**Hand-over note: overhead scrap crane**

The customer services cranes in steel scrap yards and now wants to build its own: ten a year, in its own plate and machine shop. The product is an overhead crane driven from a cab, with a scrap grab and a lifting magnet. The driver must change between the two without leaving his seat.

**Hall**
- Runway rails are 20.4 m apart, with the rail head at 12,985 mm to match the next bay.
- Roof steel is at 17 m; keep 0.5 m free below it.
- We supply 24 m of runway with columns. The hall frame braces the column heads.
- Supply is 400 V three-phase. Nameplate power in use at one time: 93 kW at most.
- The air is dusty. The floor is closed to people during work.

**Work**
- 10 t on the hook, tool included, in mechanism group M7. At least 5.5 t must remain for the load under the grab, and 4.5 t under the magnet.
- Both tools must reach the bottom of a 3 m pit and clear a 7 m pile.
- The grab opens to at least 3.3 m and closes within 15 s.
- Speeds of at least 15 m/min lifting, 35 m/min across the hall and 70 m/min along it.
- Hook travel of at least 13.5 m across and 13 m along.
- The bridge may sag 20 mm at most under trolley and load, or the driver feels it.

**Site and service**
- The mobile crane can lift 15 t, so nothing may go up heavier than that.
- A wheel set must come out without taking the crane's frame apart.

The customer aims at a works cost of €650,000 each, runway included. Processes and suppliers are open.

The designer's answer:

## What the crane has to carry

I estimate 36 t for bridge and trolley, 1 t for the hook blocks, 3 t for the grab and 5 t for the magnet. Runway and columns add 26 t, which makes 71 t in all. With 6.5 t of scrap, 51.5 t moves along the hall. For the hoists I reckon on the heavy side: 3.5 t for the grab, and 0.7 t for each block with its hook.

The worst case for a girder is the trolley at midspan with one hook fully loaded and the other tool parked: about 12 + 1 + 10 + 5 = 28 t. The hoists stand 1,000 mm either side of the trolley's middle on a gauge of 4,750 mm, so the nearer girder takes about 15 t, or 148 kN.

## Two tools, a low roof and a stiff bridge

| Question | Loses | Chosen |
|---|---|---|
| Change of tool from the cab | One hoist with exchangeable tools: someone must couple them on the floor | Two equal hoists on one trolley |
| Closing the grab | Closing ropes: a third drum on the trolley | Hydraulic grab, fed by one cable |
| Girder height | Girders on top of the carriages: highest point at 17.2 m, into the roof | Girders between the carriages: 16.0 m |
| Girder depth | 900 mm in the same plate: 27 mm of sag | 1,400 mm: 10 mm |
| Cables to the trolley | Festoon: loops swing outside the girder, where the service platform is | Two drums on a wheeled tube beside the girder, above its top |

The girders hang lower than the runway's top, so their ends are notched 480 mm high. The notch leaves 305 mm to the conductor bars.

Each girder is a box of 15 mm flanges and 8 mm webs.
- **Sag:** 148,000 × 20,400³ / (48 × 210,000 × 1.275 × 10¹⁰) = 10 mm.
- **Stress from trolley and load:** 148 kN × 20.4 m / 4 = 755 kN m; over 17,600 cm³ that is 43 MPa.

The trolley rail lies over the inner web, so wheel load goes straight down into it. That seam is welded right through.

A whole bridge is too heavy for one 15 t lift. Girders and carriages therefore meet at bolted corners: eight M24 each, a shear bar that carries the weight, and two dowels reamed once the bridge is square.

## Hoists for M7

An 18 mm rope runs in four falls, two of them to the drum. With block and hook, 10.7 t gives 26 kN a fall.
- **Bending ratios:** drum 515/18 = 28.6; sheaves 450/18 = 25; equaliser 290/18 = 16.1.
- **Rope length:** the magnet parks with its underside at 11.5 m and must reach the pit, so the lift is 15 m. That takes 30 m / 1.62 m = 18.5 of the 22 turns of rope on each half of the drum.
- **Brake:** 1,000 N m against 13,500/40 = 338 N m, about three times the load.
- **Hook:** No. 25, class P, turning on a thrust bearing. An index plunger locks it, so it cannot wind up the feed cable.

## What each axis needs and gets

| Axis | Needs | Has |
|---|---|---|
| Hoist drum | 2 × 26.2 kN × 0.2575 m = 13.5 kN m | 16.7 kN m from 45 kW at ratio 40; reducer rated 24 |
| Bridge | about 5 kN rolling resistance, at 1% | 15.5 kN from two 11 kW motors; full speed in about 7 s |
| Trolley | about 2.8 kN | 5.2 kN from 3.7 kW; full speed in about 8 s |
| Each tine | closing force at the tip | 157 kN on an arm of at least 170 mm, about 27 kN m: 18 kN at the tip |

One trolley motor drives both sides through a line shaft with gear couplings. The wheels on one rail guide; those on the other have 25 mm more tread width, to take up errors of span.

## Grab and magnet side by side

Four tines, each with its own 100 mm cylinder, surround a barrel that holds motor, pump and valves. Closing takes 4 × 0.785 dm² × 3.46 dm = 10.9 l, which is 13 s at 50 l/min.

The grab hangs turned by 45 degrees. Open, its tines still reach about 1.5 m toward the magnet, whose edge is only 1.125 m from the grab's axis. The controller therefore lets the magnet pass only while the grab is shut. This is the price of a compact trolley.

## Making ten a year

Ten cranes pay for no press tools. Plate is cut by laser in lengths up to 6 m, then bent or welded. To hold the cost, both hoists share nearly all their pieces, the four tines are alike, and drives come from catalogues.

| Pieces | Material | Process | What it asks of the shape |
|---|---|---|---|
| Girders, carriages, runway, trolley frame | S355 | laser, bend, saw, weld | mostly flat plates, splices, snipes at seams |
| Walkway, stair, cab | S235 | laser, bend, saw, weld | bends of 1.5 thicknesses inside |
| Wheels | 42CrMo4 | cast, milled, ground | draft, clamping holes in the web |
| Axles, pins, crossheads | 42CrMo4 | turned, milled | shoulders, keyseats, keeper slots |
| Sheaves | ductile iron | cast, groove milled | draft, flared groove |
| Rope drums | S355 | sawn, welded, milled | two grooved halves, butt-welded discs |
| Grab body and tines | S355; tips in 450 HB wear steel | cut, rolled, welded | single curvature |
| Bushes | phosphor bronze | turned | plain or flanged |
| Window frames | aluminium 5052 | laser | flat, bonded on |

Bought in: motors, reducers, brakes, couplings, bearings, rails, hooks, magnet, cylinders, pump set, cable reels, switchgear and cab fittings.

## Getting power to moving tools

Conductor bars on one runway feed three cabinets on the far walkway. Six 30 mm cables cross to the near girder and pass round the tender's drums, three on each. The tender moves at half the trolley's speed. A spring reel for each tool pays out a 36 mm cable, straight through the deck to a roller on the frame below.

The controller lets only one hoist lift a load at a time. With one tool at work, nameplate power is then 45 + 22 + 3.7 + 19 (magnet) + 3 (controls) = 92.7 kW, without the hoist brake's thruster.

## Putting it up and keeping it running

1. Set columns and runways, then the carriages, and bolt the girders between them.
2. Square the bridge; ream and dowel the corners.
3. Hang cab and stair; set the filled cabinets.
4. Set the tender on its track and lower the trolley complete.
5. Reeve the blocks, hang grab and magnet, set the limits.

The carriage webs are slotted 164 mm high from each 160 mm bearing to the end. With the truck jacked up, drive, torque pin and bearing cups removed and the end plate unbolted, a wheel set rolls out whole. Two hand holes in the grab's barrel reach the pump's ports.

## Check against the brief

| Target | Verdict |
|---|---|
| 20.4 m span, rail head at 12,985 mm, 24 m of runway | Met: 20,400 mm, 12,600 + 385 = 12,985 mm, 4 × 6 m |
| 0.5 m free under the roof | Met: 1.0 m |
| 10 t in M7 | Hook and rope ratios chosen for it (ISO 4308 asks 22.4, 25 and 16 for drum, sheaves and equaliser). The rope must hold 7.1 × 26.2 = 186 kN, and its grade is still to be named; fatigue of the welds to be calculated before release, and tested |
| 5.5 t and 4.5 t left for the load | Met by estimate: 6.5 t and 5.2 t (magnet and sling weigh about 4.8 t); weigh the grab |
| 3 m pit, 7 m pile | Met: magnet down to −3.5 m, grab deeper; the grab's lowest point clears 8.2 m |
| Grab opening 3.3 m, closing in 15 s | Met: 3.75 m, 13 s |
| Lift 15, across 35, along 70 m/min | Met: 19.6, 40 and 80 |
| Travel 13.5 m and 13 m | Met: 15.2 m and 14.7 m between the buffers |
| Sag 20 mm | Met: 10 mm |
| 93 kW | To be confirmed from the nameplates: 92.7 kW with one tool at work, but the hoist brake's thruster comes on top and takes about the 0.3 kW that is left. The controller must run only one hoist and one tool at a time, even empty, and hold the trolley still while hoist, bridge and either the magnet or the grab's pump all run: at most 92.7 − 3.7 = 89.0 kW plus the thruster |
| No lift over 15 t | Trolley about 12 t by estimate; to be weighed |
| Wheel set out with the frame standing | Met |
| Tool change from the cab | Met |
| €650,000 | Not costed; shared hoist pieces, plate construction and catalogue drives serve it. Material, shop hours and bought parts must be added up before release |
| Dusty air | Drive cabinets have filters, the supply cabinet is closed, terminal boxes are IP65; the motors' protection class must be fixed before ordering |

Weak spots, all still open:
- The magnet has no stand-by battery and drops its load if power fails. The closed floor keeps people clear, but the buyer has yet to say whether that is enough or a battery must be added.
- The railings have no boarding gate yet, since its place depends on the hall. A self-closing gate must go in where the hall's access meets the crane, and the buyer has to name that place.
- The trolley's near side has no railing. It must get one like the far side's, carried round to those at the ends; how it passes the tow arm and its cables has to be worked out. The far side's needs a self-closing gate, and steps up to it from the lower walkway, for whoever services the hoists.
- The columns rely on the hall's bracing, which also takes the buffers' push. That force has to be worked out, and the buyer asked whether the hall can bear it.

## Open edges high above the scrap

The model that follows has neither the two gates nor the trolley's steps and near railing, and its controller doesn't yet hold back the trolley, nor a second hoist or tool that runs empty. Gates, steps, railing, the rope's grade, the sums for fatigue, buffer force and cost, and the buyer's answers hold up its release; the controller's rules must be in before the crane is first switched on.

design.py (build123d, millimetres) builds the pieces and their assembly, and ends with product, the parts list, where each made piece names the folder of its shop programs. Its other words: bodies: what moves as one, the first standing still; joins: how the copies of a body hold; joints: a tree, each at 0 in the pose drawn; stops: copies that meet at the end of a range; loops: pins that close a linkage; couples: gears, screws, belts and cables; cables: drawn only; order: each copy with the way it comes from, and how far; show: about six seconds of the product at work; stands: false if it is held, hung or bolted down; mounted: what a wall, door or bench holds; carries: the load of its use; yearly: how many are made in a year; spec: the ratings, loads, sizes and flows of such a product; drives: what moves each axis; tools: tool points with their payload; tolerances: datums, sizes and fits that matter, by piece. Part 1 of 7:

FILE: design.py
"""Double-girder overhead scrap crane, 10 t x 20.4 m, with a four-tine electro-hydraulic grab and a lifting magnet."""

from bisect import bisect
from collections import defaultdict
from math import atan2, cos, degrees, dist, hypot, pi, radians, sin, sqrt, tan

from build123d import *


# Fits
SLIP = 0.2  # play of a piece that is slid into place and welded
SHRINK, RING_FIT = 0.09, 0.03  # interference of hubs and bushes, and of bearing rings (m6)
BUSH_PLAY = 0.2  # a bush's bore closes by half of this when it is pressed in
SHIM_T = 3  # nominal; shims are chosen when the shafts are lined up
VENT_D = 20  # lets the air out of a post that is welded shut
GROMMET_D, NIPPLE_THREAD = 100, (6, 8)

# Girders. Heights on the bridge count from their underside.
SPAN = 20400
BRIDGE_Z = 12600
GIRDER_PITCH, GIRDER_H, GIRDER_W = 5300, 1400, 600
FLANGE_T, WEB_T, WEB_Y = 15, 8, 275
FLANGE_LENGTHS, WEB_LENGTHS, WEB_L = 5, 3, 3700  # spliced from stock plate
OVERHANG = 100  # of the top flange, beside the rail
NOTCH_X, NOTCH_H, NOTCH_R = 9500, 480, 50
DIAPHRAGMS, DIAPHRAGM_PITCH, DIAPHRAGM_GAP = 12, 1650, 40
STIFFENER_LENGTHS, STIFFENER_L, STIFFENER_W, STIFFENER_Z, STIFFENER_NOTCH = 3, 6000, 80, 1050, 12
GUSSETS, GUSSET_PITCH, GUSSET_T = 32, 600, 16
END_T, END_PLATE_LOW, JOINT_T, JOINT_W = 20, 470, 30, 800
JOINT_BOLTS = [(y, z) for y in (-350, 350) for z in (560, 730, 900, 1070)]
DOWEL_D, JOINT_DOWELS = 20, [(-350, 815), (350, 815)]  # reamed through both plates once the bridge is square
SIGN_Z, SIGN_H, SIGN_T, SIGN_R = 690, 440, 3, 40
LOAD_SIGNS, NAME_SIGNS = (-6160, -3990), (-5080, 2550)
NEAR_LAMPS, FAR_LAMPS = (-2500, 7450), (-7100, 2900)
LAMP_ARM_L, LAMP_OUT, LAMP_Z, LAMP_ARM_T = 420, 370, 1060, 10

# Rails: height, head, foot, web, head depth, foot at its edge, foot at the web
RAIL = (140, 70, 114, 14.5, 42, 11, 27)  # 43 kg/m, on the runway and on the girders
GAUGE = GIRDER_PITCH - 2 * WEB_Y
RAIL_LENGTHS = 5  # butt-welded
CLIP_PITCH, CLIP_L = 1200, 60  # on alternate sides
STOP_H, STOP_T, STOP_RIB, STOP_RIB_T = 600, 20, 280, 30
BRIDGE_BUFFER, TROLLEY_BUFFER, BUFFER_Z = (250, 375, 24), (200, 200, 12), 330  # diameter, length and stud
RUNWAY_VANE_L, TROLLEY_VANE_L = 3000, 1200  # longer than the way to a stop from full speed
VANE_Y, VANE_W, VANE_T = 160, 90, 5
VANE_SPARE, STOP_SHORT = 100, 150  # vane beyond the slowing switch at the buffer; way from the stopping switch's signal to the buffer

RUNWAY_LENGTHS, RUNWAY_PLATE_L, RUNWAY_Y, RAIL_Z = 4, 6000, 3700, 385
COLUMNS, COLUMN_PITCH, COLUMN_LENGTHS, COLUMN_BASE_W, COLUMN_BASE_T = 3, 11550, 2, 700, 30
RUNWAY_W, RUNWAY_FLANGE_T, RUNWAY_WEB_H, RUNWAY_WEB_T = 440, 20, 1000, 12
RUNWAY_RIBS, RUNWAY_RIB_PITCH, RUNWAY_RIB_T, RUNWAY_STIFFENER_T = 8, 3200, 12, 20
RUNWAY_RAIL_L = 23360
CONDUCTOR_OUT, CONDUCTOR_Z, CONDUCTOR_PITCH, HANGER_BOLT_X = 380, -20, 55, 150
MAST_X, MAST_W, MAST_L, COLLECTOR_BOLTS = 9600, 60, 700, (-150, 150)

# End carriages and trolley side frames. Heights count from the rail's head.
TRUCK_W, TRUCK_T, TRUCK_FLANGE_W, TRUCK_LOW, DROP_GAP = 340, 12, 380, 45, 20
CARRIAGE_L, CARRIAGE_H, CARRIAGE_BASE, CARRIAGE_SOLE = 7900, 815, 6800, 6000
TIE_L, TIE_H, TIE_PIPE_D, TIE_PIPE_Z, TIE_POST_X = 4400, 520, 114.3, 860, 1200
TIE_RIBS, TIE_RIB_W, TIE_RIB_T = 3, 60, 16
END_BOLTS, END_LUG_W = [(y, z) for y in (-128, 128) for z in (80, 650)], 60
BRIDGE_WHEEL_D, TROLLEY_WHEEL_D, WHEEL_W, WHEEL_FLANGE = 630, 400, 140, 25
GUIDE_PLAY, FLOAT_PLAY = 5, 30  # the wheels on one rail guide; those on the other take up errors of span and gauge
FLANGE_TAPER, FLANGE_ROOT_R, FLANGE_TIP, GAUGE_DEPTH = 10, 6, 5, 12  # the play counts where a flange meets the rail, that far under its top
WHEEL_HUB_D, WHEEL_RIM_T, WHEEL_WEB_T, CLAMP_HOLE = 200, 40, 36, 9
WHEEL_BORE, JOURNAL_D, SEAL_D, DRIVE_D = 120, 90, 85, 80
AXLE_COLLAR_D, AXLE_NECK_D, AXLE_FILLET, AXLE_LEAD, SPACER_W = 135, 116, 2, 2.5, 12
BEARING_D, BEARING_W, RACE_D, BEARING_Z = 160, 40, 146, 150  # 22218
PAD_W, PAD_T, PAD_FACING, CUP_PILOT, CUP_D, CUP_T, CUP_PCD = 296, 28, 3, 200, 285, 20, 248
CUP_Z, CUP_FLOAT, NIPPLE_R = TRUCK_W / 2 + PAD_T - PAD_FACING, 0.5, 65
CUP_BOLT_ANGLES, WHEEL_SLOT = (60, 120, 240, 300), BEARING_D + 4  # a wheel set rolls out through the slots
SEAL_OD, SEAL_W, SEAL_Z = 110, 12, 213
DRIVE_Z, WASHER_T, LUG_T, LUG_FLOAT, TORQUE_PIN_D, TORQUE_BUSH_D = 260, 10, 60, 2, 40, 60
TORQUE_SHANK_D, BRIDGE_DRIVE_TILT = 70, 25
END_THREAD = (20, 36)  # size, depth
# Gear motors: case radius, case width, motor offset, motor diameter, motor length, torque arm
BRIDGE_DRIVE = (190, 260, 260, 315, 720, 500)
TROLLEY_DRIVE = (150, 200, 235, 220, 520, 450)
HUB_D, HUB_L, HUB_FLANGE_D, HUB_FLANGE_T, HUB_PCD, HUB_END = 130, 110, 220, 20, 178, 600
# The line shaft's gear couplings
GEAR_HUB_D, GEAR_TEETH, GEAR_TEETH_D, GEAR_TEETH_W, GEAR_TEETH_AT = 110, 24, 130, 25, 560
SLEEVE_D, SLEEVE_BORE, SLEEVE_L, SLEEVE_FACE, SLEEVE_FLANGE_D, SLEEVE_PCD, SLEEVE_PILOT = 160, 140, 95, 615, 230, 196, 4
LINE_SHAFT_D, LINE_SHAFT_WALL = 114.3, 8
# Keys to DIN 6885: width, height, depth in the shaft, length
WHEEL_KEY, DRIVE_KEY, BRAKE_KEY = (32, 18, 11, 125), (22, 14, 9, 90), (18, 11, 7, 110)
BRIDGE_KEY, MOTOR_KEY, DRUM_KEY = (22, 14, 9, 200), (20, 12, 7.5, 100), (32, 18, 11, 160)
SWITCH_IN, SWITCH_Z, SWITCH_NOSE, SWITCH_GAP, SWITCH_SCREWS, BRACKET_T = 210, 120, 95, 12, (-25, 25), 20

# Walkway, platform, stair and railings
WALK_Z, WALK_LENGTHS, WALK_PLATE_L, WALK_W, FLOOR_T = 1250, 4, 4950, 1150, 5
WALK_Y = GIRDER_PITCH / 2 + WEB_Y + WEB_T / 2
CABLE_WAYS, CABLE_WAY_Z, UNDER_WALK = (250, 450), -110, WALK_Z - 260
PLATFORM_X, PLATFORM_Z, PLATFORM_L, PLATFORM_W = 250, 930, 2060, 660
PLATFORM_BRACKETS, PLATFORM_BRACKET_PITCH, PLATFORM_BRACKET_T = 3, 850, 12
PIPE_D, STANCHION_W, STANCHION_T, TOE_W, TOE_H = 34, 60, 12, 40, 100
RAILINGS = {"Long": 4650, "Stair": 4400, "Deck": 3560, "Mid": 1900, "End": 1030, "Short": 620, "Stub": 250}
RAILING_IN = 45  # from a floor's edge
STOP_BOX_Z, STOP_BOX_Y, STOP_BOX_W, STOP_BOX_H = 780, 75, 68, 55
WARNING_X, WARNING_Z, WARNING_D, WARNING_OUT = 3545, 850, 110, 70  # the horn, under the walkway
TALL_RAILS, LOW_RAILS = (560, 1070), (330, 650)
STAIR_FOOT, STAIR_RUN, STAIR_Y, STAIR_W, STEPS, STRINGER_T, STRINGER_W = 8330, 3100, 4540, 620, 17, 8, 260
LANDING_L, LANDING_Y, LANDING_RAIL_X = 760, 5020, 70
TREAD_W, TREAD_T = 190, 4
TREAD_PATH = [(-STRINGER_W / 2, 0), (TREAD_W - STRINGER_W / 2, 0), (TREAD_W - STRINGER_W / 2, -40)]
BEARER_W, BEARER_H, JOIST_H, JOIST_T = 60, 100, 80, 8

# Cab
CAB_X, CAB_Y = 9500, 2350  # its rear corner under the girder
CAB_FLOOR_L, CAB_ROOF_L, CAB_W, CAB_H, CAB_T, CAB_FLOOR_T, CAB_POST = 1350, 1620, 1800, 2000, 3, 10, 50
CAB_LEAN = degrees(atan2(CAB_ROOF_L - CAB_FLOOR_L, CAB_H))
CAB_FRONT_H, FRONT_POST_L = (height / cos(radians(CAB_LEAN)) for height in (CAB_H, CAB_H + CAB_T))
ROOF_BEAM_H, OUTRIGGER_H, HANGER_T, HANGER_SHIM_T, HANGER_W, HANGER_BOLT = 200, 250, 15, 10, 260, 95
CAB_Z = -(OUTRIGGER_H + 2 * HANGER_T + HANGER_SHIM_T + ROOF_BEAM_H + CAB_T + CAB_H)
POST_INSET, ROOF_BEAM_END, OUTRIGGER_END = CAB_T + CAB_POST / 2, 40, 80
CAB_HANGERS_X, CAB_HANGERS_Y = (-1400, -160), (POST_INSET, CAB_W - POST_INSET)
CAB_BEARERS_X = (-1260, -90)
SIDE_WINDOW = [(-250, 620), (-250, 1750), (-1450, 1750), (-1300, 620)]
FRONT_WINDOW = [(790, 250), (790, 1860), (-790, 1860), (-790, 250)]
SMALL_WINDOW = [(230, 1000), (230, 1700), (-230, 1700), (-230, 1000)]
DOOR_X, DOOR_W, DOOR_H, DOOR_SILL, DOOR_LAP, HINGE_ZS, LOCK_AT = -420, 680, 1860, 40, 25, (350, 1550), (270, 850)
LATCH_BOLTS, LATCH_PLATE_T, TONGUE_Z = [(0, -85), (0, 85)], 8, -7.3
SEAT_AT, CONSOLES_AT, PEDAL_AT, COOLER_AT = (-650, 900), ((-780, 480), (-780, 1320)), (-1180, 1000), (-230, 400)
SEAT_BOLTS, CONSOLE_BOLTS, PEDAL_BOLTS, COOLER_BOLTS = 700, 660, 220, 600
CONDENSER_W, CONDENSER_H, CONDENSER_Z, CONDENSER_OUT = 420, 360, 340, 80
CONSOLE_H, STOP_BUTTON_X, GLAND_Z, CAB_ENTRY = 680, 120, 60, (-60, 640)

# Cabinets. Switchgear: width, height, depth
CABINETS_X, CABINET_Y = (1880, 2690, 3500), 3700
CABINET_W, CABINET_D, CABINET_H, CABINET_T, CABINET_LIP = 800, 500, 1800, 2, 40
CABINET_PATH = [(s * x, y) for s, order in ((-1, 1), (1, -1)) for x, y in [(CABINET_W / 2 - CABINET_LIP, -CABINET_D / 2), (CABINET_W / 2 - 5, -CABINET_D / 2), (CABINET_W / 2 - 5, CABINET_D / 2)][::order]]
FRONT_T, FRONT_Y = 3, -(CABINET_D + CABINET_T) / 2
COVER_SCREWS = [(x, z) for x in (-375, 375) for z in (60, 250, 700, 1200, 1700)]
LEAF_W, LEAF_H, LEAF_Z, LEAF_LAP, LEAF_GAP, GASKET_T = 720, 1600, 980, 30, 2, 3  # the doors swing clear over the girder
LEAF_RIB, LEAF_RIB_X, LEAF_LOCK, HINGE_OUT = 20, 225, (-285, 980), 12
HANDLE_BOLTS, HANDLE_SHAFT = [(0, -45), (0, 45)], 12
PANEL_W, PANEL_H, PANEL_T, PANEL_Y, PANEL_Z, LID_T = 680, 1600, 3, 200, 100, 4
PANEL_PATH = [(-PANEL_W / 2, CABINET_D / 2 - CABINET_T / 2), (-PANEL_W / 2, PANEL_Y), (PANEL_W / 2, PANEL_Y), (PANEL_W / 2, CABINET_D / 2 - CABINET_T / 2)]
SWITCHGEAR = {"Isolator": (140, 255, 110), "Main contactor": (150, 200, 180), "Control supply": (240, 200, 170), "Controller": (260, 120, 90),
              "Safety relay": (45, 100, 115), "Hoist inverter": (300, 630, 300), "Bridge inverter": (220, 400, 230), "Trolley inverter": (220, 400, 190),
              "Grab starter": (220, 260, 160), "Magnet rectifier": (220, 260, 260), "Drive breaker": (105, 165, 110), "Terminal strip": (260, 50, 65),
              **dict.fromkeys(("Grab breaker", "Magnet breaker", "Bridge breaker"), (75, 130, 90))}
ISOLATOR_AT = (-170, 500)
SUPPLY_GEAR = [("Isolator", *ISOLATOR_AT), ("Main contactor", -170, 950), ("Magnet breaker", -295, 950), ("Grab breaker", -235, 1400), ("Bridge breaker", -135, 1400),
               ("Safety relay", -40, 1400), ("Control supply", 160, 500), ("Terminal strip", 150, 900), ("Controller", 150, 1400)]
DRIVE_SPOTS = [(-150, 1100), (170, 1250), (170, 650), (-280, 480)]
DRIVE_GEAR = [[(name, *spot) for name, spot in zip((*names, "Drive breaker"), DRIVE_SPOTS)]
              for names in (("Hoist inverter", "Trolley inverter", "Grab starter"), ("Hoist inverter", "Bridge inverter", "Magnet rectifier"))]
ENTRY_GROMMETS = dict(zip(("Grab cabinet grommet", "Magnet cabinet grommet", "Supply cabinet grommet"), CABINETS_X))
FAN_Z, OUTLET_Z, FAN_CUT_OUT, FAN_DEPTH, FAN_SCREW = 420, 1540, 292, 120, 155
STUD_H, STUD_HOLE, BASE_STUD, LEAF_STUD, CAB_STUD, DECK_STUD, GRAB_STUD = 28, 12, (300, -100), (280, 250), (-300, 1450), (-1420, -2400), (190, -300)  # for earth wires
EAR, EAR_T, BASE_T, COVER_PILOT = 15, 4, 10, 3.8
BOARD_L, BOARD_W, BOARD_T, BOARD_AT, STANDOFF_L = 190, 80, 1.6, (160, 1090), 10
BOARD_TERMINAL_Y, BOARD_SUPPLY_X = 32, -78  # signals go in and out at the middle of the long edges, the 24 V at their left end
BOARD_HOLES = [(x, y) for x in (-90, -36, 36, 90) for y in (-35, 35)]  # a post at each corner and at both ends of the long terminal blocks
RESISTOR_X, RESISTOR_BOLTS, RESISTOR_WAY_X, CABINET_WAY = 600, 1060, 1300, 360

# Cable tender
TENDER_L, TENDER_Y, TENDER_Z, TENDER_D, TENDER_BARREL_D, TENDER_W, TENDER_T = 10900, -3080, 2100, 860, 720, 200, 6
TENDER_TUBE_D, FORK_L, FORK_Y, FORK_T, TENDER_PIN_D, TENDER_BUSH_OD, TENDER_HUB_D = 114.3, 500, 145, 12, 40, 50, 70
FORK_GRIP = 2 * (FORK_Y + FORK_T)
TRACK_LENGTHS, TRACK_L, TRACK_LEG, TRACK_T, TRACK_Y, TRACK_Z = 4, 4850, 65, 6, 112, 1640
TRAY_LENGTHS, TRAY_L, TRAY_T = 2, 4400, 4  # on either side of the platform
TRACK_POSTS, TRACK_POST_PITCH = 21, 925
RUNNER_D, RUNNER_T, RUNNER_PLAY = 250, 10, 2
RUNNER_AT = (-420, TRACK_Z + TRACK_T + RUNNER_D / 2 - TENDER_Z)  # the carrying wheels, from a drum's axis
TENDER_CABLE_D, TENDER_CABLE_PITCH, TENDER_RESTS = 30, 32, (1100, 3300)
REST_H, REST_T, REST_BOLTS = 195, 8, [(-45, 168), (45, 168)]
IDLER_Z, IDLER_D, IDLER_FLANGE_D, IDLER_L = 275, 60, 126, 218  # low enough to pass under the tow arm's cleat
CLEAT_L, CLEAT_W, CLEAT_H, CLEAT_GAP, CLEAT_BOLTS, CLEAT_PAD_T, CLEAT_X = 270, 60, 40, 27, 235, 20, 650
BOX_SIZE, BOX_FEET, GLAND_PITCH = (600, 250, 300), [(x, y) for x in (-320, 320) for y in (-110, 110)], 70
BOX_FOOT_T, PLATFORM_BOX_Y = 12, -3130

# Trolley. Places count from its middle, heights from its rails.
TROLLEY_X, TROLLEY_TRAVEL = -1500, 15200
TROLLEY_Z = GIRDER_H + RAIL[0]
TROLLEY_L, TROLLEY_BASE, TROLLEY_SOLE, DECK_Z, DECK_T = 3700, 2800, 2260, 750, 10
TROLLEY_RAIL_L = TROLLEY_TRAVEL + TROLLEY_L + 2 * (END_T + TROLLEY_BUFFER[1])
HOIST_X, HOIST_Y = -400, 1000
FRAME_W, FRAME_Z, FRAME_TUBE, FRAME_POSTS_Y = 1500, -1680, 100, (-2130, -400, 400, 2130)
FRAME_L = 2 * FRAME_POSTS_Y[-1] + FRAME_TUBE
FRAME_LEG, HORN_L, HORN_FLARE, BRACE_TUBE = 480, 420, 20, 60
CROSS_W, CROSS_H, CROSS_END_X = 200, 400, 1720
CROSS_Z = DECK_Z - DECK_T - CROSS_H
TROLLEY_DIAPHRAGMS = (-1080, -530, 440, 1080)  # in each side frame, behind the loaded cross girders and at the ends of its sole
CHORD_T, CHORD_BOLTS = 15, (-2030, -1950, -500, -300, 300, 500, 1950, 2030)
POST_L = CROSS_Z - CHORD_T - FRAME_Z - FRAME_TUBE / 2
TOW_TUBE, TOW_L, TOW_DROP = 100, 790, CLEAT_PAD_T + CLEAT_GAP / 2
TOW_Z = TENDER_Z + TENDER_BARREL_D / 2 + TENDER_CABLE_D / 2 - TROLLEY_Z
TOW_X, TOW_Y = -1050, -2480
TROLLEY_RAILINGS = (-450, 1470)
TROLLEY_BOX_AT, DECK_ENTRY = (-1420, -2150), (-1320, -1500)

# Hoists. A place along the drum counts outward from its middle.
ROPE_D, SHEAVE_D, FALL_Y, LIFT = 18, 450, 130, 15000  # the lift reaches into a pit
DRUM_D, DRUM_WALL, DRUM_L, DRUM_Z = 508, 30, 1280, 1300
GROOVE_R, GROOVE_PITCH, GROOVE_TURNS, GROOVE_START, GROOVE_FLANK, WRAP_R = 10, 20, 22, -225, 22.5, 257.5
BEARER_L = (SHEAVE_D + FRAME_W) / 2 - CROSS_W
DRUM_X = HOIST_X + SHEAVE_D / 2 + WRAP_R
DISC_D, DISC_T, DISC_BORE, DISC_PCD, DRUM_HUB_D, DRUM_HUB_T = 590, 30, 180, 240, 290, 30
DISC_FACING, DISC_POCKET = 2, 10
DISC_FACE, COUPLING_SEAT = (DRUM_L / 2 + DISC_T - depth for depth in (DISC_FACING, DISC_POCKET))
# The drum's barrel coupling, with the flange of SEB 666 212
BARREL_FLANGE_D, BARREL_FLANGE_T, BARREL_FLATS, BARREL_PILOT, BARREL_PCD = 400, 15, 360, 280, 360
BARREL_HUB_D, BARREL_HUB_L, BARRELS, BARRELS_PCD, ROLLER_D, ROLLER_L = 190, 170, 20, 200, 24, 30
SLOW_KEY_AT, FAST_KEY_AT = 695, 750
CLAMP_AT, CLAMP_ANGLES, CLAMP_H, CLAMP_ROPE = 609, (30, 70), 32, 20
FAST_STAGE, SLOW_STAGE, GEAR_W = (350, 6.25), (400, 6.4), 110  # centre distance and ratio
RATIO, REDUCER_CENTRES = FAST_STAGE[1] * SLOW_STAGE[1], FAST_STAGE[0] + SLOW_STAGE[0]
REDUCER_AT, REDUCER_W, REDUCER_H = 1110, 440, 400
SLOW_D, MIDDLE_D, FAST_D = 130, 80, 60
COUPLING_AT, COUPLING_GAP, COUPLING_PINS, COUPLING_PIN_D, COUPLING_WEB = 680, 4, 6, 36, 45
REDUCER_FEET = [(x, y) for x in (-920, -500, -80, 340) for y in (-255, 255)]
MOTOR_H, MOTOR_SHAFT_D, MOTOR_SHOULDER, MOTOR_FEET_AT, MOTOR_KEY_AT = 280, 75, 535, 161, 620  # IEC 280S
MOTOR_FEET = [(x, y) for x in (-228.5, 228.5) for y in (-184, 184)]
BRAKE_D, BRAKE_W, BRAKE_H, BRAKE_HUB_L = 315, 118, 230, 140  # DIN 15431 and 15435
BRAKE_AT = COUPLING_AT + BRAKE_W / 2
BRAKE_FEET = [(x, y) for x in (-590, 270) for y in (-30, 30)]
PLUMMER_AT, PLUMMER_H, PLUMMER_BOLTS, JOURNAL_END = 790, 100, 290, 850
CAM_SWITCH_AT, CAM_SWITCH_BOLTS, CAM_DOG_D, CAM_DOG_L, CAM_DOG_R = 930, 170, 10, 12, 25
FOOT_T, STOOL_T, STOOL_R = 30, 20, 40
# Stools: width, length, height of what stands on them under the drum's axis
REDUCER_STOOL, MOTOR_STOOL, PLUMMER_STOOL = (1480, 580, REDUCER_H), (660, 480, MOTOR_H + SHIM_T), (520, 540, PLUMMER_H + SHIM_T)
BRAKE_STOOL = (1080, 120, BRAKE_H + SHIM_T)
REDUCER_STOOL_X, BRAKE_STOOL_X = -290, -160
EQUALISER_D, EQUALISER_OD = 290, 320  # at the rope's middle (ISO 4308, group M7) and over the rim
EQUALISER_Z, EQUALISER_W, EQUALISER_BORE, EQUALISER_LUG_T, LOAD_PIN_D = 135, 60, 75, 20, 60
SADDLE_W, SADDLE_L, SADDLE_T = 220, 340, 30
EQUALISER_GRIP = EQUALISER_W + 2 * (EQUALISER_LUG_T + 1)
REEL_X, REEL_H, REEL_D, REEL_FEET, FEED_D = 1050, 480, 600, [(x, y) for x in (-250, 250) for y in (190, 330)], 36
FEED_HOLE_X, FEED_ROLLER_Z = 600, 380  # a feed cable runs straight from its reel through the deck to a roller that far above the frame's beam
FEED_ROLLER_X = (FRAME_W - FRAME_TUBE - REST_T) / 2
GUIDE_X, GUIDE_L, GUIDE_T, GUIDE_Z = 540, 161, 12, 60  # where the feed cable passes, from the sheaves' axis
# The final limit switches: a block lifts the striker this far above its highest working place, and can run on with it
FINAL_TRIP, FINAL_RUN_ON, FINAL_Z, FINAL_CASE, FINAL_ROD_D, STRIKER_D = 120, 200, 420, (-145, -45), 20, 220

# Hook blocks. Heights count from the sheaves' axis.
GRAB_DROP, MAGNET_DROP, GRAB_RISE = 4590, 1850, 1500  # under the drum
BLOCK_W, BLOCK_TOP, BLOCK_LOW, BLOCK_CORNER, LOBE_R, CHEEK_Y, CHEEK_T = 780, 330, -520, 190, 150, 220, 20
BLOCK_GRIP = 2 * (CHEEK_Y + CHEEK_T)
GUARD_PATH, GUARD_T = [(270, 240), (375, 135), (375, -325), (195, -505), (70, -505)], 8
SHEAVE_OD, SHEAVE_PIN_D, SHEAVE_BORE, SHEAVE_W = 486, 90, 140, 67  # SL04 5018
SHEAVE_BLANK = (SHEAVE_BORE - 2 * RING_FIT, 200, SHEAVE_D - 56, SHEAVE_OD, 70, 22)  # bore (P7), hub, inside of the rim, outside, width, web
SHEAVE_HUB_STEP, SHEAVE_FLARE, ROPE_KEEPER_ANGLES, ROPE_KEEPER_GAP, ROPE_KEEPER_T = -2, 11, (-45, -135), 2, 15
CROSSHEAD_Z, CROSSHEAD_D, TRUNNION_D, THRUST_SEAT = -420, 200, 70, 17
SHANK_D, THRUST_D, THRUST_H = 100, 150, 38  # 51220
HOOK_THREAD, HOOK_PITCH, RELIEF_D, RELIEF_L, NUT_D, NUT_H = 100, 12, 85, 16, 148, 100  # knuckle thread to DIN 15403
HOOK_Z, THROAT_R, HOOK_NECK_D = -860, 90, 118
HOOK_BACK, HOOK_SADDLE = (200, 160), (170, 132)  # depth and width of the bow to DIN 15401 No. 25
SWIVEL_D, SWIVEL_T, SWIVEL_FLATS, SWIVEL_BOLTS = 412, 12, 70, 124
PLUNGER_THREAD, PLUNGER_L, PLUNGER_PIN_D, PLUNGER_TRAVEL = (20, 1.5), 33, 12, 12
NUT_SEAT = CROSSHEAD_Z + THRUST_SEAT + THRUST_H
SWIVEL_Z = NUT_SEAT + NUT_H + SWIVEL_T / 2
KEEPER_L, KEEPER_W, KEEPER_T, KEEPER_BOLTS, KEEPER_BITE, PIN_END, PIN_PLAY = 110, 40, 10, 70, 6, 22, 0.1
KEEPER_SLOT, BLOCK_SLOT = 10.5, 12.5  # wider where keepers at both ends span a block's two cheeks of stock plate

# Grab. Heights count from the tines' pivots.
GRAB_Z, GRAB_TURN, TINES, TINE_SWING = -2600, 45, 4, 84
PIVOT_R, PIVOT_D, PIVOT_LUG_Y, PIVOT_LUG_T = 560, 70, 102, 30
PIVOT_GRIP = 2 * (PIVOT_LUG_Y + PIVOT_LUG_T)
BARREL_D, BARREL_T, BARREL_LOW, HEAD_Z = 812, 12, -130, 1000
WINDOW_TOP, WINDOW_ANGLE = 600, 40
HAND_HOLE_Z, HAND_HOLE_H, HAND_HOLE_ANGLE = 90, 260, 32  # at the pump's two ports
HAND_COVER_H, HAND_COVER_ANGLE, HAND_COVER_T, HAND_COVER_BOLTS = 340, 46, 8, [(a, z) for a in (-19.5, 19.5) for z in (-110, 110)]
SOLE_D, HEAD_D, HEAD_T, HATCH_D, LID_D, LID_PCD = 900, 1640, 30, 640, 820, 730
TANK_D, TANK_Z, TANK_T, TANK_FLOOR_T, FILLER_R = 1100, 630, 10, 12, 480
RING_R, RING_Z, RING_TUBE_D, RING_WALL, RING_BRACKETS, RING_ARC = 960, 1120, 48.3, 4, 8, 90
BAIL_D, BAIL_Y, BAIL_T = 90, HOOK_BACK[1] / 2 + 5, 30
BAIL_GRIP = 2 * (BAIL_Y + BAIL_T)
BAIL_Z = HOOK_Z - THROAT_R + BAIL_D / 2 - GRAB_Z
SHELL_CENTRE, SHELL_R, SHELL_T, SHELL_FROM, SHELL_TO = (660, -420), 650, 15, 141, -4  # the shell runs on past the cylinder's pin to near the hub
SHELL_W, SHELL_WIDEST, SHELL_EDGE_R = 930, 750, 1350
SHELL_L = radians(SHELL_FROM - SHELL_TO) * (SHELL_R + SHELL_T / 2)
BACK_CENTRE, BACK_R, BACK_T, BACK_FROM, BACK_TO, BACK_W = (600, -300), 760, 10, 108, -12.65, 170
RIB_Y, RIB_T, BOSS_R, TINE_HUB_D, BUSH_OD, BUSH_FLANGE = 70, 25, 100, 125, 85, 6
TIP_L, TIP_T, TIP_BEVEL, TIP_LAND = 170, 40, 15, 25
LEVER, LEVER_ANGLE, RAM_TOP, RAM_PIN_D = 260, 48, (740, 880), 50
RAM_BORE, RAM_ROD, RAM_OD, RAM_EYE_W, RAM_PORTS = 100, 56, 120, 138, (150, 210)
MOUNT_Z, MOUNT_T, PUMP_PCD, VALVE_R, VALVE_BOLTS, VALVE_H = 350, 20, 420, 290, 130, 110
PISTON_AT, PISTON_L, SUCTION_D, HOSE_NIPPLE_L = 90, 80, 42, 40
LID_ENTRY, TANK_PORTS, MOUNT_WAYS = (160, -180), [(-335, 335), (335, 335)], [(-215, 215), (280, -110)]

# Magnet and its chain sling
MAGNET_D, MAGNET_H, MAGNET_EYE_R, MAGNET_EYE_H, MAGNET_PIN_D = 1750, 400, 450, 90, 36
LINKS, LINK_PITCH, LINK_WIRE, LINK_W = 5, 110, 22, 40
SLING_H, SLING_R, MASTER_W, MASTER_WIRE = 270, 90, 180, 45
LEG_DROP = sqrt((LINKS * LINK_PITCH - MAGNET_PIN_D) ** 2 - (MAGNET_EYE_R - SLING_R) ** 2)

# Bolts are of grade 8.8 and tightened to torque; those in tapped holes go in with thread locker.
HEXAGONS = {6: (10, 4), 10: (16, 6.4), 12: (18, 7.5), 16: (24, 10), 20: (30, 12.5), 24: (36, 15)}  # ISO 4017: across flats, head height
LOCK_NUTS = {6: (5.2, 7), 10: (8.4, 11.4), 12: (10.8, 14.4), 16: (14.8, 19.6)}  # ISO 7040: height of the hexagon, and over the insert
CLINCH_HOLE = 8.7
PITCHES = {3: 0.5, 6: 1, 10: 1.5, 12: 1.75, 16: 2, 20: 2.5, 24: 3}

BRIDGE_TRAVEL = RUNWAY_RAIL_L - CARRIAGE_L - 2 * (END_T + BRIDGE_BUFFER[1])
GIRDER_END = SPAN / 2 - TRUCK_W / 2 - JOINT_T - END_T
WEB_END_L = GIRDER_END - WEB_LENGTHS * WEB_L / 2
TOP_FLANGE_L, BOTTOM_FLANGE_L = 2 * GIRDER_END / FLANGE_LENGTHS, 2 * (NOTCH_X + FLANGE_T) / FLANGE_LENGTHS
RUNWAY_SOLE = RAIL_Z - RAIL[0] - 2 * RUNWAY_FLANGE_T - RUNWAY_WEB_H
COLUMN_H = BRIDGE_Z + RUNWAY_SOLE - RUNWAY_FLANGE_T - COLUMN_BASE_T
STAIR_RISE, STAIR_HEAD = WALK_Z - CAB_Z, STAIR_FOOT - STAIR_RUN - STRINGER_W / 2
UP, DOWN, RIGHT, LEFT, BACK, FRONT = (0, 0, 1), (0, 0, -1), (1, 0, 0), (-1, 0, 0), (0, 1, 0), (0, -1, 0)
SIDES = (-1, 1)
STANDING = (Align.CENTER, Align.CENTER, Align.MIN)


# Patterns and stock shapes


def row(count, pitch):
    """Evenly spaced places about zero."""
    return [(i - (count - 1) / 2) * pitch for i in range(count)]


def spoke(radius, angle, centre=(0, 0)):
    return centre[0] + radius * cos(radians(angle)), centre[1] + radius * sin(radians(angle))


def bolt_circle(pcd, count, start=45):
    return [spoke(pcd / 2, start + 360 * i / count) for i in range(count)]


def pair(pitch, centre=(0, 0)):
    return [(centre[0] + x, centre[1]) for x in row(2, pitch)]


def pierce(d, points):
    """Round holes in the sketch at hand."""
    with Locations(*points):
        Circle(d / 2, mode=Mode.SUBTRACT)


def plate(outline, thickness, *holes):
    """A plate about z = 0. Each hole pattern is (diameter, points)."""
    with BuildPart() as part:
        with BuildSketch():
            Polygon(*outline, align=None)
            for d, points in holes:
                pierce(d, points)
        extrude(amount=thickness / 2, both=True)
    return part.part


def corners(x0, x1, y0, y1):
    return [(x0, y0), (x1, y0), (x1, y1), (x0, y1)]


def mirrored(half):
    """A whole outline from its right half, which runs upward."""
    return half + [(-x, y) for x, y in reversed(half)]


def flat(length, width, thickness, *holes):
    return plate(corners(-length / 2, length / 2, -width / 2, width / 2), thickness, *holes)


def disc(d, bore, thickness, *holes):
    with BuildPart() as part:
        with BuildSketch():
            Circle(d / 2)
            for size, points in ((bore, [(0, 0)]), *holes):
                pierce(size, points)
        extrude(amount=thickness / 2, both=True)
    return part.part


def pipe(d, wall, length):
    with BuildPart() as part:
        with BuildSketch():
            Circle(d / 2)
            Circle(d / 2 - wall, mode=Mode.SUBTRACT)
        extrude(amount=length)
    return part.part


def box_tube(width, height, wall, length, start=0, end=0):
    """A hollow section along z; start and end are mitres across its width."""
    with BuildPart() as part:
        with BuildSketch(Plane.XY.offset(-width)):
            RectangleRounded(width, height, 2 * wall)
            RectangleRounded(width - 2 * wall, height - 2 * wall, wall, mode=Mode.SUBTRACT)
        extrude(amount=length + 2 * width)
        split(bisect_by=Plane((0, 0, 0), z_dir=(-tan(radians(start)), 0, 1)), keep=Keep.TOP)
        split(bisect_by=Plane((0, 0, length), z_dir=(-tan(radians(end)), 0, 1)), keep=Keep.BOTTOM)
    return part.part


def bent_section(path, thickness, radius):
    """The section of a sheet bent along a centre line, with that inside radius."""
    with BuildSketch() as sketch:
        with BuildLine():
            FilletPolyline(*path, radius=radius + thickness / 2)
        trace(line_width=thickness)
    return sketch.sketch


def turned_section(*points, fillets=()):
    """Half the section of a round piece about z, from (diameter, z) or (diameter, z, chamfer); fillets are (diameter, z, radius)."""
    with BuildSketch(Plane.XZ) as sketch:
        Polygon(*[(d / 2, z) for d, z, *_ in points], align=None)
        for d, z, *size in points:
            if size:
                chamfer(sketch.vertices().sort_by_distance((d / 2, z, 0))[0], size[0])
        for d, z, radius in fillets:
            fillet(sketch.vertices().sort_by_distance((d / 2, z, 0))[0], radius)
    return sketch.sketch


def ring(d, bore, width, edge=1):
    with BuildPart() as part:
        revolve(turned_section((bore, 0, edge), (d, 0, edge), (d, width, edge), (bore, width, edge)), Axis.Z)
    return part.part


def block(x0, x1, y0, y1, z0, z1, mode=Mode.ADD):
    """A box between those faces, in the part at hand."""
    with Locations(((x0 + x1) / 2, (y0 + y1) / 2, (z0 + z1) / 2)):
        Box(abs(x1 - x0), abs(y1 - y0), abs(z1 - z0), mode=mode)


def boss(d, length, start, way=UP, mode=Mode.ADD):
    """A round boss from a point along a direction, in the part at hand."""
    with Locations(Plane(start, z_dir=way)):
        Cylinder(d / 2, length, align=STANDING, mode=mode)


def drill(d, depth, starts, way=DOWN):
    for start in starts:
        boss(d, depth, start, way, Mode.SUBTRACT)


def tapped_end(d, depth, z):
    """A blind tapped hole in the upper end of a turned piece."""
    core, floor = d - PITCHES[d], z - depth - 4 * PITCHES[d]
    revolve(turned_section((0, z), (d, z), (d, z - depth), (core, z - depth), (core, floor), (0, floor - core / 2 / tan(radians(70)))), Axis.Z, mode=Mode.SUBTRACT)


def keyseat(key, shaft_d, z):
    """A closed seat for a key, on the +x side of a shaft."""
    extrude(Pos(shaft_d / 2 - key[2], 0, z) * key_outline(key), amount=key[1], mode=Mode.SUBTRACT)


def keyway_top(key, bore):
    return bore / 2 + key[1] - key[2] + 0.4


def keyway(key, bore, z0, z1):
    block(0, keyway_top(key, bore), -key[0] / 2, key[0] / 2, z0, z1, Mode.SUBTRACT)


def key_outline(key):
    with BuildSketch(Plane.YZ) as sketch:
        SlotOverall(key[3], key[0], rotation=90)
    return sketch.sketch


def parallel_key(key):
    with BuildPart() as part:
        extrude(key_outline(key), amount=key[1])
    return part.part


def finned_section(d, fins=24):
    """The ribbed housing of an electric motor."""
    with BuildSketch() as sketch:
        Circle(0.44 * d)
        with PolarLocations(0.45 * d, fins, 180 / fins):
            Rectangle(0.1 * d, 0.02 * d)
    return sketch.sketch


def make_bolt(d, length):
    flats, head = HEXAGONS[d]
    with BuildPart() as part:
        with BuildSketch():
            RegularPolygon(flats / 2, 6, major_radius=False)
        extrude(amount=head)
        boss(d, length, (0, 0, 0), DOWN)
    return part.part


def make_lock_nut(d):
    flats, (hexagon, height) = HEXAGONS[d][0], LOCK_NUTS[d]
    with BuildPart() as part:
        with BuildSketch():
            RegularPolygon(flats / 2, 6, major_radius=False)
        extrude(amount=hexagon)
        boss(0.9 * flats, height, (0, 0, 0))
        drill(d, height, [(0, 0, height)])
    return part.part


def make_clinch_nut():
    with BuildPart() as part:
        revolve(turned_section((6, -0.9), (CLINCH_HOLE, -0.9), (CLINCH_HOLE, 0), (11, 0), (11, 4), (6, 4)), Axis.Z)
    return part.part


def grease_way(start, way, length):
    """A drilled way, tapped at its mouth for a nipple."""
    d, depth = NIPPLE_THREAD
    drill(d, depth, [start], way)
    drill(d - PITCHES[d], length, [start], way)


def make_grease_nipple():
    with BuildPart() as part:
        with BuildSketch():
            RegularPolygon(4.5, 6, major_radius=False, rotation=30)
        extrude(amount=12.5)
        boss(NIPPLE_THREAD[0], 5.5, (0, 0, 0), DOWN)
        boss(6.5, 12, (0, 0, 8), RIGHT)
    return part.part


def make_grommet():
    with BuildPart() as part:
        revolve(turned_section((GROMMET_D - 14, -14, 2), (GROMMET_D + 1, -14, 1), (GROMMET_D + 1, 0), (GROMMET_D + 16, 0), (GROMMET_D + 16, 4), (GROMMET_D - 14, 4, 2)), Axis.Z)
    return part.part


def make_earth_stud():
    """Its spigot locates it in a hole for welding."""
    with BuildPart() as part:
        revolve(turned_section((0, -2), (STUD_HOLE - SLIP, -2), (STUD_HOLE - SLIP, 0), (20, 0), (20, 20), (8, 20), (8, STUD_H), (0, STUD_H)), Axis.Z)
    return part.part


# Runway and rails


def rail(length):
    height, head, foot, web, head_h, toe, heel = RAIL
    with BuildPart() as part:
        with BuildSketch(Plane.YZ) as section:
            Polygon(*mirrored([(foot / 2, 0), (foot / 2, toe), (web / 2, heel), (web / 2, height - head_h), (head / 2, height - head_h + 9), (head / 2, height)]), align=None)
            fillet(section.vertices().group_by(Axis.Y)[-1], 13)
        extrude(amount=length / 2, both=True)
    return part.part


def make_rail_clip():
    """A welded finger that lies on the rail's foot."""
    _, _, foot, web, _, toe, heel = RAIL
    reach = 22
    tip = toe + (heel - toe) * reach / ((foot - web) / 2)
    return plate([(foot / 2, 0), (foot / 2 + CLIP_L, 0), (foot / 2 + CLIP_L, 20), (foot / 2 + 20, 42), (foot / 2 - reach, 42), (foot / 2 - reach, tip), (foot / 2, toe)], 20)


def make_runway_rail():
    return rail(RUNWAY_RAIL_L / RAIL_LENGTHS)


def make_trolley_rail():
    return rail(TROLLEY_RAIL_L / RAIL_LENGTHS)


def make_column_base():
    anchor = COLUMN_BASE_W / 2 - 65
    return flat(COLUMN_BASE_W, COLUMN_BASE_W, COLUMN_BASE_T, (48, corners(-anchor, anchor, -anchor, anchor)))  # for anchor bolts M36


def make_column_web():
    return flat(RUNWAY_W - 2 * RUNWAY_FLANGE_T, COLUMN_H / COLUMN_LENGTHS, RUNWAY_WEB_T)


def make_column_flange():
    return flat(RUNWAY_W, COLUMN_H / COLUMN_LENGTHS, RUNWAY_FLANGE_T)


def make_column_cap():
    return flat(RUNWAY_W + 60, RUNWAY_W + 60, RUNWAY_FLANGE_T)


def make_runway_flange():
    return flat(RUNWAY_PLATE_L, RUNWAY_W, RUNWAY_FLANGE_T)


def make_runway_web():
    return flat(RUNWAY_PLATE_L, RUNWAY_WEB_H, RUNWAY_WEB_T)


def runway_rib(thickness, *holes):
    top = RAIL_Z - RAIL[0] - RUNWAY_FLANGE_T
    root, low, edge, snipe = RUNWAY_WEB_T / 2, top - RUNWAY_WEB_H, RUNWAY_W / 2 - 20, 30
    return plate([(root + snipe, low), (edge, low), (edge, top), (root + snipe, top), (root, top - snipe), (root, low + snipe)], thickness, *holes)


def make_runway_rib():
    return runway_rib(RUNWAY_RIB_T, (12, [(HANGER_BOLT_X, CONDUCTOR_Z)]))


def make_runway_stiffener():
    """On both sides of the web over a column, where it ties the rail's flange to the cap."""
    return runway_rib(RUNWAY_STIFFENER_T)


def make_stop_plate():
    return plate(corners(-110, 110, 0, STOP_H), STOP_T)


def make_stop_rib():
    return plate([(0, 0), (STOP_RIB, 0), (STOP_RIB, 40), (50, STOP_H - 20), (0, STOP_H - 20)], STOP_RIB_T)


def vane_path():
    """Beside a rail, with its flat top under the limit switches."""
    top = RAIL[0] + SWITCH_Z - SWITCH_NOSE - SWITCH_GAP - VANE_T / 2
    return [(-VANE_Y, 0), (-VANE_Y, top), (-VANE_Y - VANE_W, top)]


def vane(length):
    with BuildPart() as part:
        extrude(bent_section(vane_path(), VANE_T, 1.5 * VANE_T), amount=length / 2, both=True)
    return part.part


def make_runway_rail_vane():
    return vane(RUNWAY_VANE_L)


def make_trolley_rail_vane():
    return vane(TROLLEY_VANE_L)


def make_conductor_line():
    """Four shrouded bars, with a hanger for each rib of the runway."""
    with BuildPart() as part:
        with BuildSketch(Plane.YZ):
            with Locations(*[(CONDUCTOR_OUT - 20, z) for z in row(4, CONDUCTOR_PITCH)]):
                Rectangle(40, 38)
        extrude(amount=RUNWAY_RAIL_L / 2, both=True)
        for x in row(RUNWAY_RIBS, RUNWAY_RIB_PITCH):
            face = x + RUNWAY_RIB_T / 2
            block(face, face + 8, HANGER_BOLT_X - 40, CONDUCTOR_OUT - 30, -110, 110)
            drill(13.5, 8, [(face, HANGER_BOLT_X, 0)], RIGHT)
    return part.part


def make_collector_mast():
    with BuildPart() as part:
        add(box_tube(MAST_W, MAST_W, 6, MAST_L))
        drill(11, MAST_W, [(MAST_W / 2, 0, CONDUCTOR_Z + z - NOTCH_H + MAST_L) for z in COLLECTOR_BOLTS], LEFT)
    return part.part


def make_collector():
    """Two shoes in tandem on each bar, so that one can lift without breaking the supply."""
    reach = SPAN / 2 - CONDUCTOR_OUT - MAST_X - MAST_W / 2
    with BuildPart() as part:
        block(0, 12, -40, 40, -175, 175)
        for z in row(4, CONDUCTOR_PITCH):
            block(12, 40, -125, 125, z - 12, z + 12)
            for y in row(2, 220):
                block(40, reach - 30, y - 15, y + 15, z - 12, z + 12)
                block(reach - 30, reach, y - 80, y + 80, z - 10, z + 10)
        drill(11, 12, [(0, 0, z) for z in COLLECTOR_BOLTS], RIGHT)
    return part.part


# Girders


def make_girder_web():
    """Level, as the girder lies under its own weight."""
    return plate(corners(-WEB_L / 2, WEB_L / 2, FLANGE_T, GIRDER_H - FLANGE_T), WEB_T)


def make_girder_end_web():
    half, top, seat = WEB_END_L / 2, GIRDER_H - FLANGE_T, NOTCH_H + FLANGE_T
    neck = half - GIRDER_END + NOTCH_X - FLANGE_T
    with BuildPart() as part:
        with BuildSketch() as outline:
            Polygon((-half, FLANGE_T), (neck, FLANGE_T), (neck, seat), (half, seat), (half, top), (-half, top), align=None)
            fillet(outline.vertices().sort_by_distance((neck, seat, 0))[0], NOTCH_R + FLANGE_T)
        extrude(amount=WEB_T / 2, both=True)
    return part.part


def make_top_flange():
    return plate(corners(-TOP_FLANGE_L / 2, TOP_FLANGE_L / 2, -GIRDER_W / 2, GIRDER_W / 2 + OVERHANG), FLANGE_T)


def make_bottom_flange():
    return flat(BOTTOM_FLANGE_L, GIRDER_W, FLANGE_T)


NOTCH_PATH = [(NOTCH_X - FLANGE_T / 2, FLANGE_T), (NOTCH_X - FLANGE_T / 2, NOTCH_H + FLANGE_T / 2), (GIRDER_END, NOTCH_H + FLANGE_T / 2)]


def make_notch_flange():
    with BuildPart() as part:
        extrude(bent_section(NOTCH_PATH, FLANGE_T, NOTCH_R), amount=GIRDER_W / 2, both=True)
    return part.part


def make_diaphragm():
    """Free of the bottom flange, with a manhole and notches for the stiffeners."""
    half, top, snipe = WEB_Y - WEB_T / 2, GIRDER_H - FLANGE_T, 30
    with BuildPart() as part:
        with BuildSketch():
            Polygon(*mirrored([(half, FLANGE_T + DIAPHRAGM_GAP), (half, top - snipe), (half - snipe, top)]), align=None)
            with Locations((0, 600)):
                SlotOverall(700, 340, rotation=90, mode=Mode.SUBTRACT)
            with Locations(*pair(2 * half, (0, STIFFENER_Z))):
                Rectangle(2 * STIFFENER_W, STIFFENER_NOTCH, mode=Mode.SUBTRACT)
        extrude(amount=WEB_T / 2, both=True)
    return part.part


def make_web_stiffener():
    return flat(STIFFENER_L, STIFFENER_W, WEB_T)


def make_flange_gusset():
    reach = GIRDER_W / 2 + OVERHANG - WEB_Y - 15
    return plate([(0, -190), (20, -190), (reach, -20), (reach, 0), (20, 0), (0, -20)], GUSSET_T)


def make_girder_end_plate():
    return plate(corners(-JOINT_W / 2, JOINT_W / 2, END_PLATE_LOW, GIRDER_H + 20), END_T, (26, JOINT_BOLTS), (DOWEL_D, JOINT_DOWELS))

def sign(length):
    with BuildPart() as part:
        with BuildSketch():
            RectangleRounded(length, SIGN_H, SIGN_R)
        extrude(amount=SIGN_T / 2, both=True)
    return part.part


def make_load_sign():
    return sign(640)


def make_name_sign():
    return sign(840)


def make_lamp_arm():
    return plate([(0, -110), (LAMP_ARM_L, -40), (LAMP_ARM_L, 40), (0, 110)], LAMP_ARM_T, (13.5, [(LAMP_OUT, 0)]))


def make_lamp():
    with BuildPart() as part:
        revolve(turned_section((0, 0), (36, 0), (36, -260), (130, -280), (150, -440), (230, -540), (280, -700), (260, -700), (0, -660)), Axis.Z)
        drill(12, 25, [(0, 0, 0)])
    return part.part


# End carriages and wheel sets


CUP_BOLTS, PAD_CLAMPS = [spoke(CUP_PCD / 2, angle) for angle in CUP_BOLT_ANGLES], bolt_circle(PAD_W + 64, 4)


def truck_web(length, top, axles, torque_pin=None):
    """Slotted from each axle to the nearer end. A drive's torque pin goes through both webs."""
    with BuildPart() as part:
        with BuildSketch():
            Polygon(*corners(-length / 2, length / 2, TRUCK_LOW, top), align=None)
            pierce(CUP_PILOT + 10, axles)
            for axle in axles:
                with Locations(axle):
                    Rectangle(length, WHEEL_SLOT, align=(Align.MIN if axle[0] > 0 else Align.MAX, Align.CENTER), mode=Mode.SUBTRACT)
            if torque_pin:
                pierce(TORQUE_SHANK_D, [torque_pin])
                pierce(12, keeper_holes(TORQUE_SHANK_D, torque_pin))
        extrude(amount=TRUCK_T / 2, both=True)
    return part.part


def make_carriage_web(driven=False):
    """At either end of the carriage."""
    axle = (CARRIAGE_BASE / 2 - (CARRIAGE_L + TIE_L) / 4, BRIDGE_WHEEL_D / 2)
    return truck_web((CARRIAGE_L - TIE_L) / 2, CARRIAGE_H, [axle], spoke(BRIDGE_DRIVE[5], BRIDGE_DRIVE_TILT, axle) if driven else None)


def make_carriage_drive_web():
    return make_carriage_web(driven=True)


def make_tie_web():
    return plate(corners(-TIE_L / 2, TIE_L / 2, TRUCK_LOW, TIE_H), TRUCK_T)


def make_tie_rib():
    ledge = (TRUCK_FLANGE_W - TRUCK_W) / 2
    return plate([(0, TRUCK_LOW), (ledge, TRUCK_LOW), (TIE_RIB_W, TRUCK_LOW + TIE_RIB_W), (TIE_RIB_W, TIE_H - TIE_RIB_W), (ledge, TIE_H), (0, TIE_H)], TIE_RIB_T)


def make_carriage_sole():
    return flat(CARRIAGE_SOLE, TRUCK_FLANGE_W, FLANGE_T)


def make_carriage_top():
    return flat((CARRIAGE_L - TIE_L) / 2, TRUCK_FLANGE_W, FLANGE_T)


def make_tie_top():
    return flat(TIE_L, TRUCK_FLANGE_W, FLANGE_T)


def make_carriage_diaphragm():
    return flat(TRUCK_W - 2 * TRUCK_T, CARRIAGE_H - TRUCK_LOW, TRUCK_T)


def buffer_plate(top, buffer):
    """Bolted on, so that the wheel set can come out. Its lower edge is the drop stop."""
    return plate(corners(-TRUCK_FLANGE_W / 2, TRUCK_FLANGE_W / 2, DROP_GAP, top), END_T, (buffer[2], [(0, BUFFER_Z)]), (22, END_BOLTS))


def make_end_lug():
    return flat(END_LUG_W, END_LUG_W, END_T, (20, [(0, 0)]))


def make_carriage_end():
    return buffer_plate(CARRIAGE_H + 2 * FLANGE_T, BRIDGE_BUFFER)


def make_joint_plate():
    return plate(corners(-JOINT_W / 2, JOINT_W / 2, RAIL_Z + TRUCK_LOW, RAIL_Z + CARRIAGE_H - 25), JOINT_T, (24, JOINT_BOLTS), (DOWEL_D, JOINT_DOWELS))


def make_joint_dowel():
    with BuildPart() as part:
        Cylinder(DOWEL_D / 2, END_T + JOINT_T, align=STANDING)
        chamfer(part.edges().filter_by(GeomType.CIRCLE), 2)
    return part.part


def make_shear_bar():
    """The girder's end plate stands on it, so that the bolts carry no weight."""
    return plate(corners(-JOINT_W / 2 + 20, JOINT_W / 2 - 20, RAIL_Z + TRUCK_LOW, END_PLATE_LOW), END_T)


def make_tie_post():
    height = TIE_PIPE_Z - TIE_H - FLANGE_T
    return plate(corners(-85, 85, 0, height + 85), 12, (TIE_PIPE_D + SLIP, [(0, height)]))


def make_tie_pipe():
    return pipe(TIE_PIPE_D, 4.5, TIE_L - 400)


def make_buffer(size):
    d, length, stud = size
    with BuildPart() as part:
        Cylinder(d / 2, length, align=STANDING)
        chamfer(part.edges().sort_by(Axis.Z)[-1], 25)
        boss(stud, 35, (0, 0, 0), DOWN)
    return part.part


def cast_wheel_section(bore, hub, rim, d, width, web, hub_step=0):
    """Hub, web and rim as cast, with draft from the middle plane."""
    half, face, draft = width / 2, width / 2 + hub_step, 4
    side = [(bore / 2, face), (hub / 2, face), (hub / 2 + draft, web / 2), (rim / 2 - draft, web / 2), (rim / 2, half), (d / 2, half)]
    with BuildSketch(Plane.XZ) as sketch:
        Polygon(*[(x, -z) for x, z in side], *reversed(side), align=None)
        fillet([v for v in sketch.vertices() if abs(abs(v.Y) - web / 2) < 0.1], web / 3)
    return sketch.sketch


def wheel_blank(d):
    return WHEEL_BORE, WHEEL_HUB_D, d - 2 * WHEEL_RIM_T, d + 2 * WHEEL_FLANGE, WHEEL_W, WHEEL_WEB_T


def tread_section(d, tread):
    """The room between a wheel's flanges, which are tapered, rounded at the root and broken at the tip."""
    root, tip = d / 2, d / 2 + WHEEL_FLANGE - FLANGE_TIP
    foot, mouth = (tread / 2 + (r - root - GAUGE_DEPTH) * tan(radians(FLANGE_TAPER)) for r in (root, tip))
    side = [(root, foot), (tip, mouth), (tip + FLANGE_TIP + 1, mouth + FLANGE_TIP + 1)]
    with BuildSketch(Plane.XZ) as sketch:
        Polygon(*[(x, -z) for x, z in side], *reversed(side), align=None)
        fillet(sketch.vertices().group_by(Axis.X)[0], FLANGE_ROOT_R)
    return sketch.sketch


def wheel(d, tread):
    """Double-flanged, of cast steel; tread and bore are ground true to each other."""
    half = WHEEL_W / 2
    with BuildPart() as part:
        revolve(cast_wheel_section(*wheel_blank(d)), Axis.Z)
        revolve(tread_section(d, tread), Axis.Z, mode=Mode.SUBTRACT)
        revolve(turned_section((0, -half), (WHEEL_BORE + 2 * AXLE_LEAD, -half), (WHEEL_BORE, AXLE_LEAD - half), (0, AXLE_LEAD - half)), Axis.Z, mode=Mode.SUBTRACT)
        drill(CLAMP_HOLE, WHEEL_W, [(*p, half) for p in web_holes(wheel_blank(d))])
        keyway(WHEEL_KEY, WHEEL_BORE, -half, half)
    return part.part


def web_holes(blank):
    """A cast wheel is screwed to the machine's table through these."""
    return bolt_circle((blank[1] + blank[2]) / 2, 4)


def make_bridge_wheel():
    return wheel(BRIDGE_WHEEL_D, RAIL[1] + GUIDE_PLAY)


def make_wide_bridge_wheel():
    return wheel(BRIDGE_WHEEL_D, RAIL[1] + FLOAT_PLAY)


def make_trolley_wheel():
    return wheel(TROLLEY_WHEEL_D, RAIL[1] + GUIDE_PLAY)


def make_wide_trolley_wheel():
    return wheel(TROLLEY_WHEEL_D, RAIL[1] + FLOAT_PLAY)


def axle_section(*inner_end):
    """The wheel's seat ends at a collar, and the axle stays thick as far as its bearings; a driven one goes on beyond the inner bearing."""
    seat, journal, half, step, end = WHEEL_BORE + SHRINK, JOURNAL_D + RING_FIT, WHEEL_W / 2, BEARING_Z - SPACER_W, BEARING_Z + BEARING_W + 3
    points = [(0, -end), (journal, -end, 1), (journal, -step), (AXLE_COLLAR_D, -step, 1), (AXLE_COLLAR_D, -half, 1), (seat, -half), (seat, half),
              (AXLE_NECK_D, half + 15), (AXLE_NECK_D, step, 1), (journal, step), (journal, end, 1), *inner_end]
    return turned_section(*points, (0, points[-1][1]), fillets=[(d, z, AXLE_FILLET) for d, z in ((journal, -step), (seat, -half), (journal, step))])


def make_idle_axle():
    with BuildPart() as part:
        revolve(axle_section(), Axis.Z)
        keyseat(WHEEL_KEY, WHEEL_BORE, 0)
    return part.part


def make_bridge_axle():
    end = DRIVE_Z + BRIDGE_DRIVE[1]
    with BuildPart() as part:
        revolve(axle_section((SEAL_D, BEARING_Z + BEARING_W + 3), (SEAL_D, DRIVE_Z, 0.5), (DRIVE_D, DRIVE_Z), (DRIVE_D, end, 1)), Axis.Z)
        keyseat(WHEEL_KEY, WHEEL_BORE, 0)
        keyseat(BRIDGE_KEY, DRIVE_D, DRIVE_Z + BRIDGE_DRIVE[1] / 2)
        tapped_end(*END_THREAD, end)
    return part.part


def make_trolley_axle():
    with BuildPart() as part:
        revolve(axle_section((SEAL_D, BEARING_Z + BEARING_W + 3), (SEAL_D, DRIVE_Z, 0.5), (DRIVE_D, DRIVE_Z), (DRIVE_D, HUB_END - 5, 1)), Axis.Z)
        keyseat(WHEEL_KEY, WHEEL_BORE, 0)
        keyseat(DRIVE_KEY, DRIVE_D, DRIVE_Z + TROLLEY_DRIVE[1] / 2)
        keyseat(DRIVE_KEY, DRIVE_D, HUB_END - HUB_L / 2)
    return part.part


def make_wheel_key():
    return parallel_key(WHEEL_KEY)


def make_drive_key():
    return parallel_key(DRIVE_KEY)


def make_bridge_key():
    return parallel_key(BRIDGE_KEY)


def make_motor_key():
    return parallel_key(MOTOR_KEY)


def make_drum_key():
    return parallel_key(DRUM_KEY)


def make_brake_key():
    return parallel_key(BRAKE_KEY)


def make_labyrinth_spacer():
    """Between the axle's shoulder and the inner ring; its collar runs in the mouth of the cup."""
    bore, collar, start = JOURNAL_D + 0.2, BEARING_D - 1, BEARING_Z - SPACER_W
    with BuildPart() as part:
        revolve(turned_section((bore, start, AXLE_LEAD), (collar, start, 0.5), (collar, BEARING_Z - 3, 0.5), (108, BEARING_Z - 3), (108, BEARING_Z), (bore, BEARING_Z, 1)), Axis.Z)
    return part.part


def make_wheel_bearing_inner():
    """With its rollers, whose outside is a sphere."""
    with BuildPart() as part:
        add(ring(BEARING_D, JOURNAL_D, BEARING_W))
        with Locations((0, 0, BEARING_W / 2)):
            Sphere(RACE_D / 2 - 0.03, mode=Mode.INTERSECT)
    return part.part


def make_wheel_bearing_outer():
    with BuildPart() as part:
        add(ring(BEARING_D, JOURNAL_D, BEARING_W))
        with Locations((0, 0, BEARING_W / 2)):
            Sphere(RACE_D / 2, mode=Mode.SUBTRACT)
    return part.part
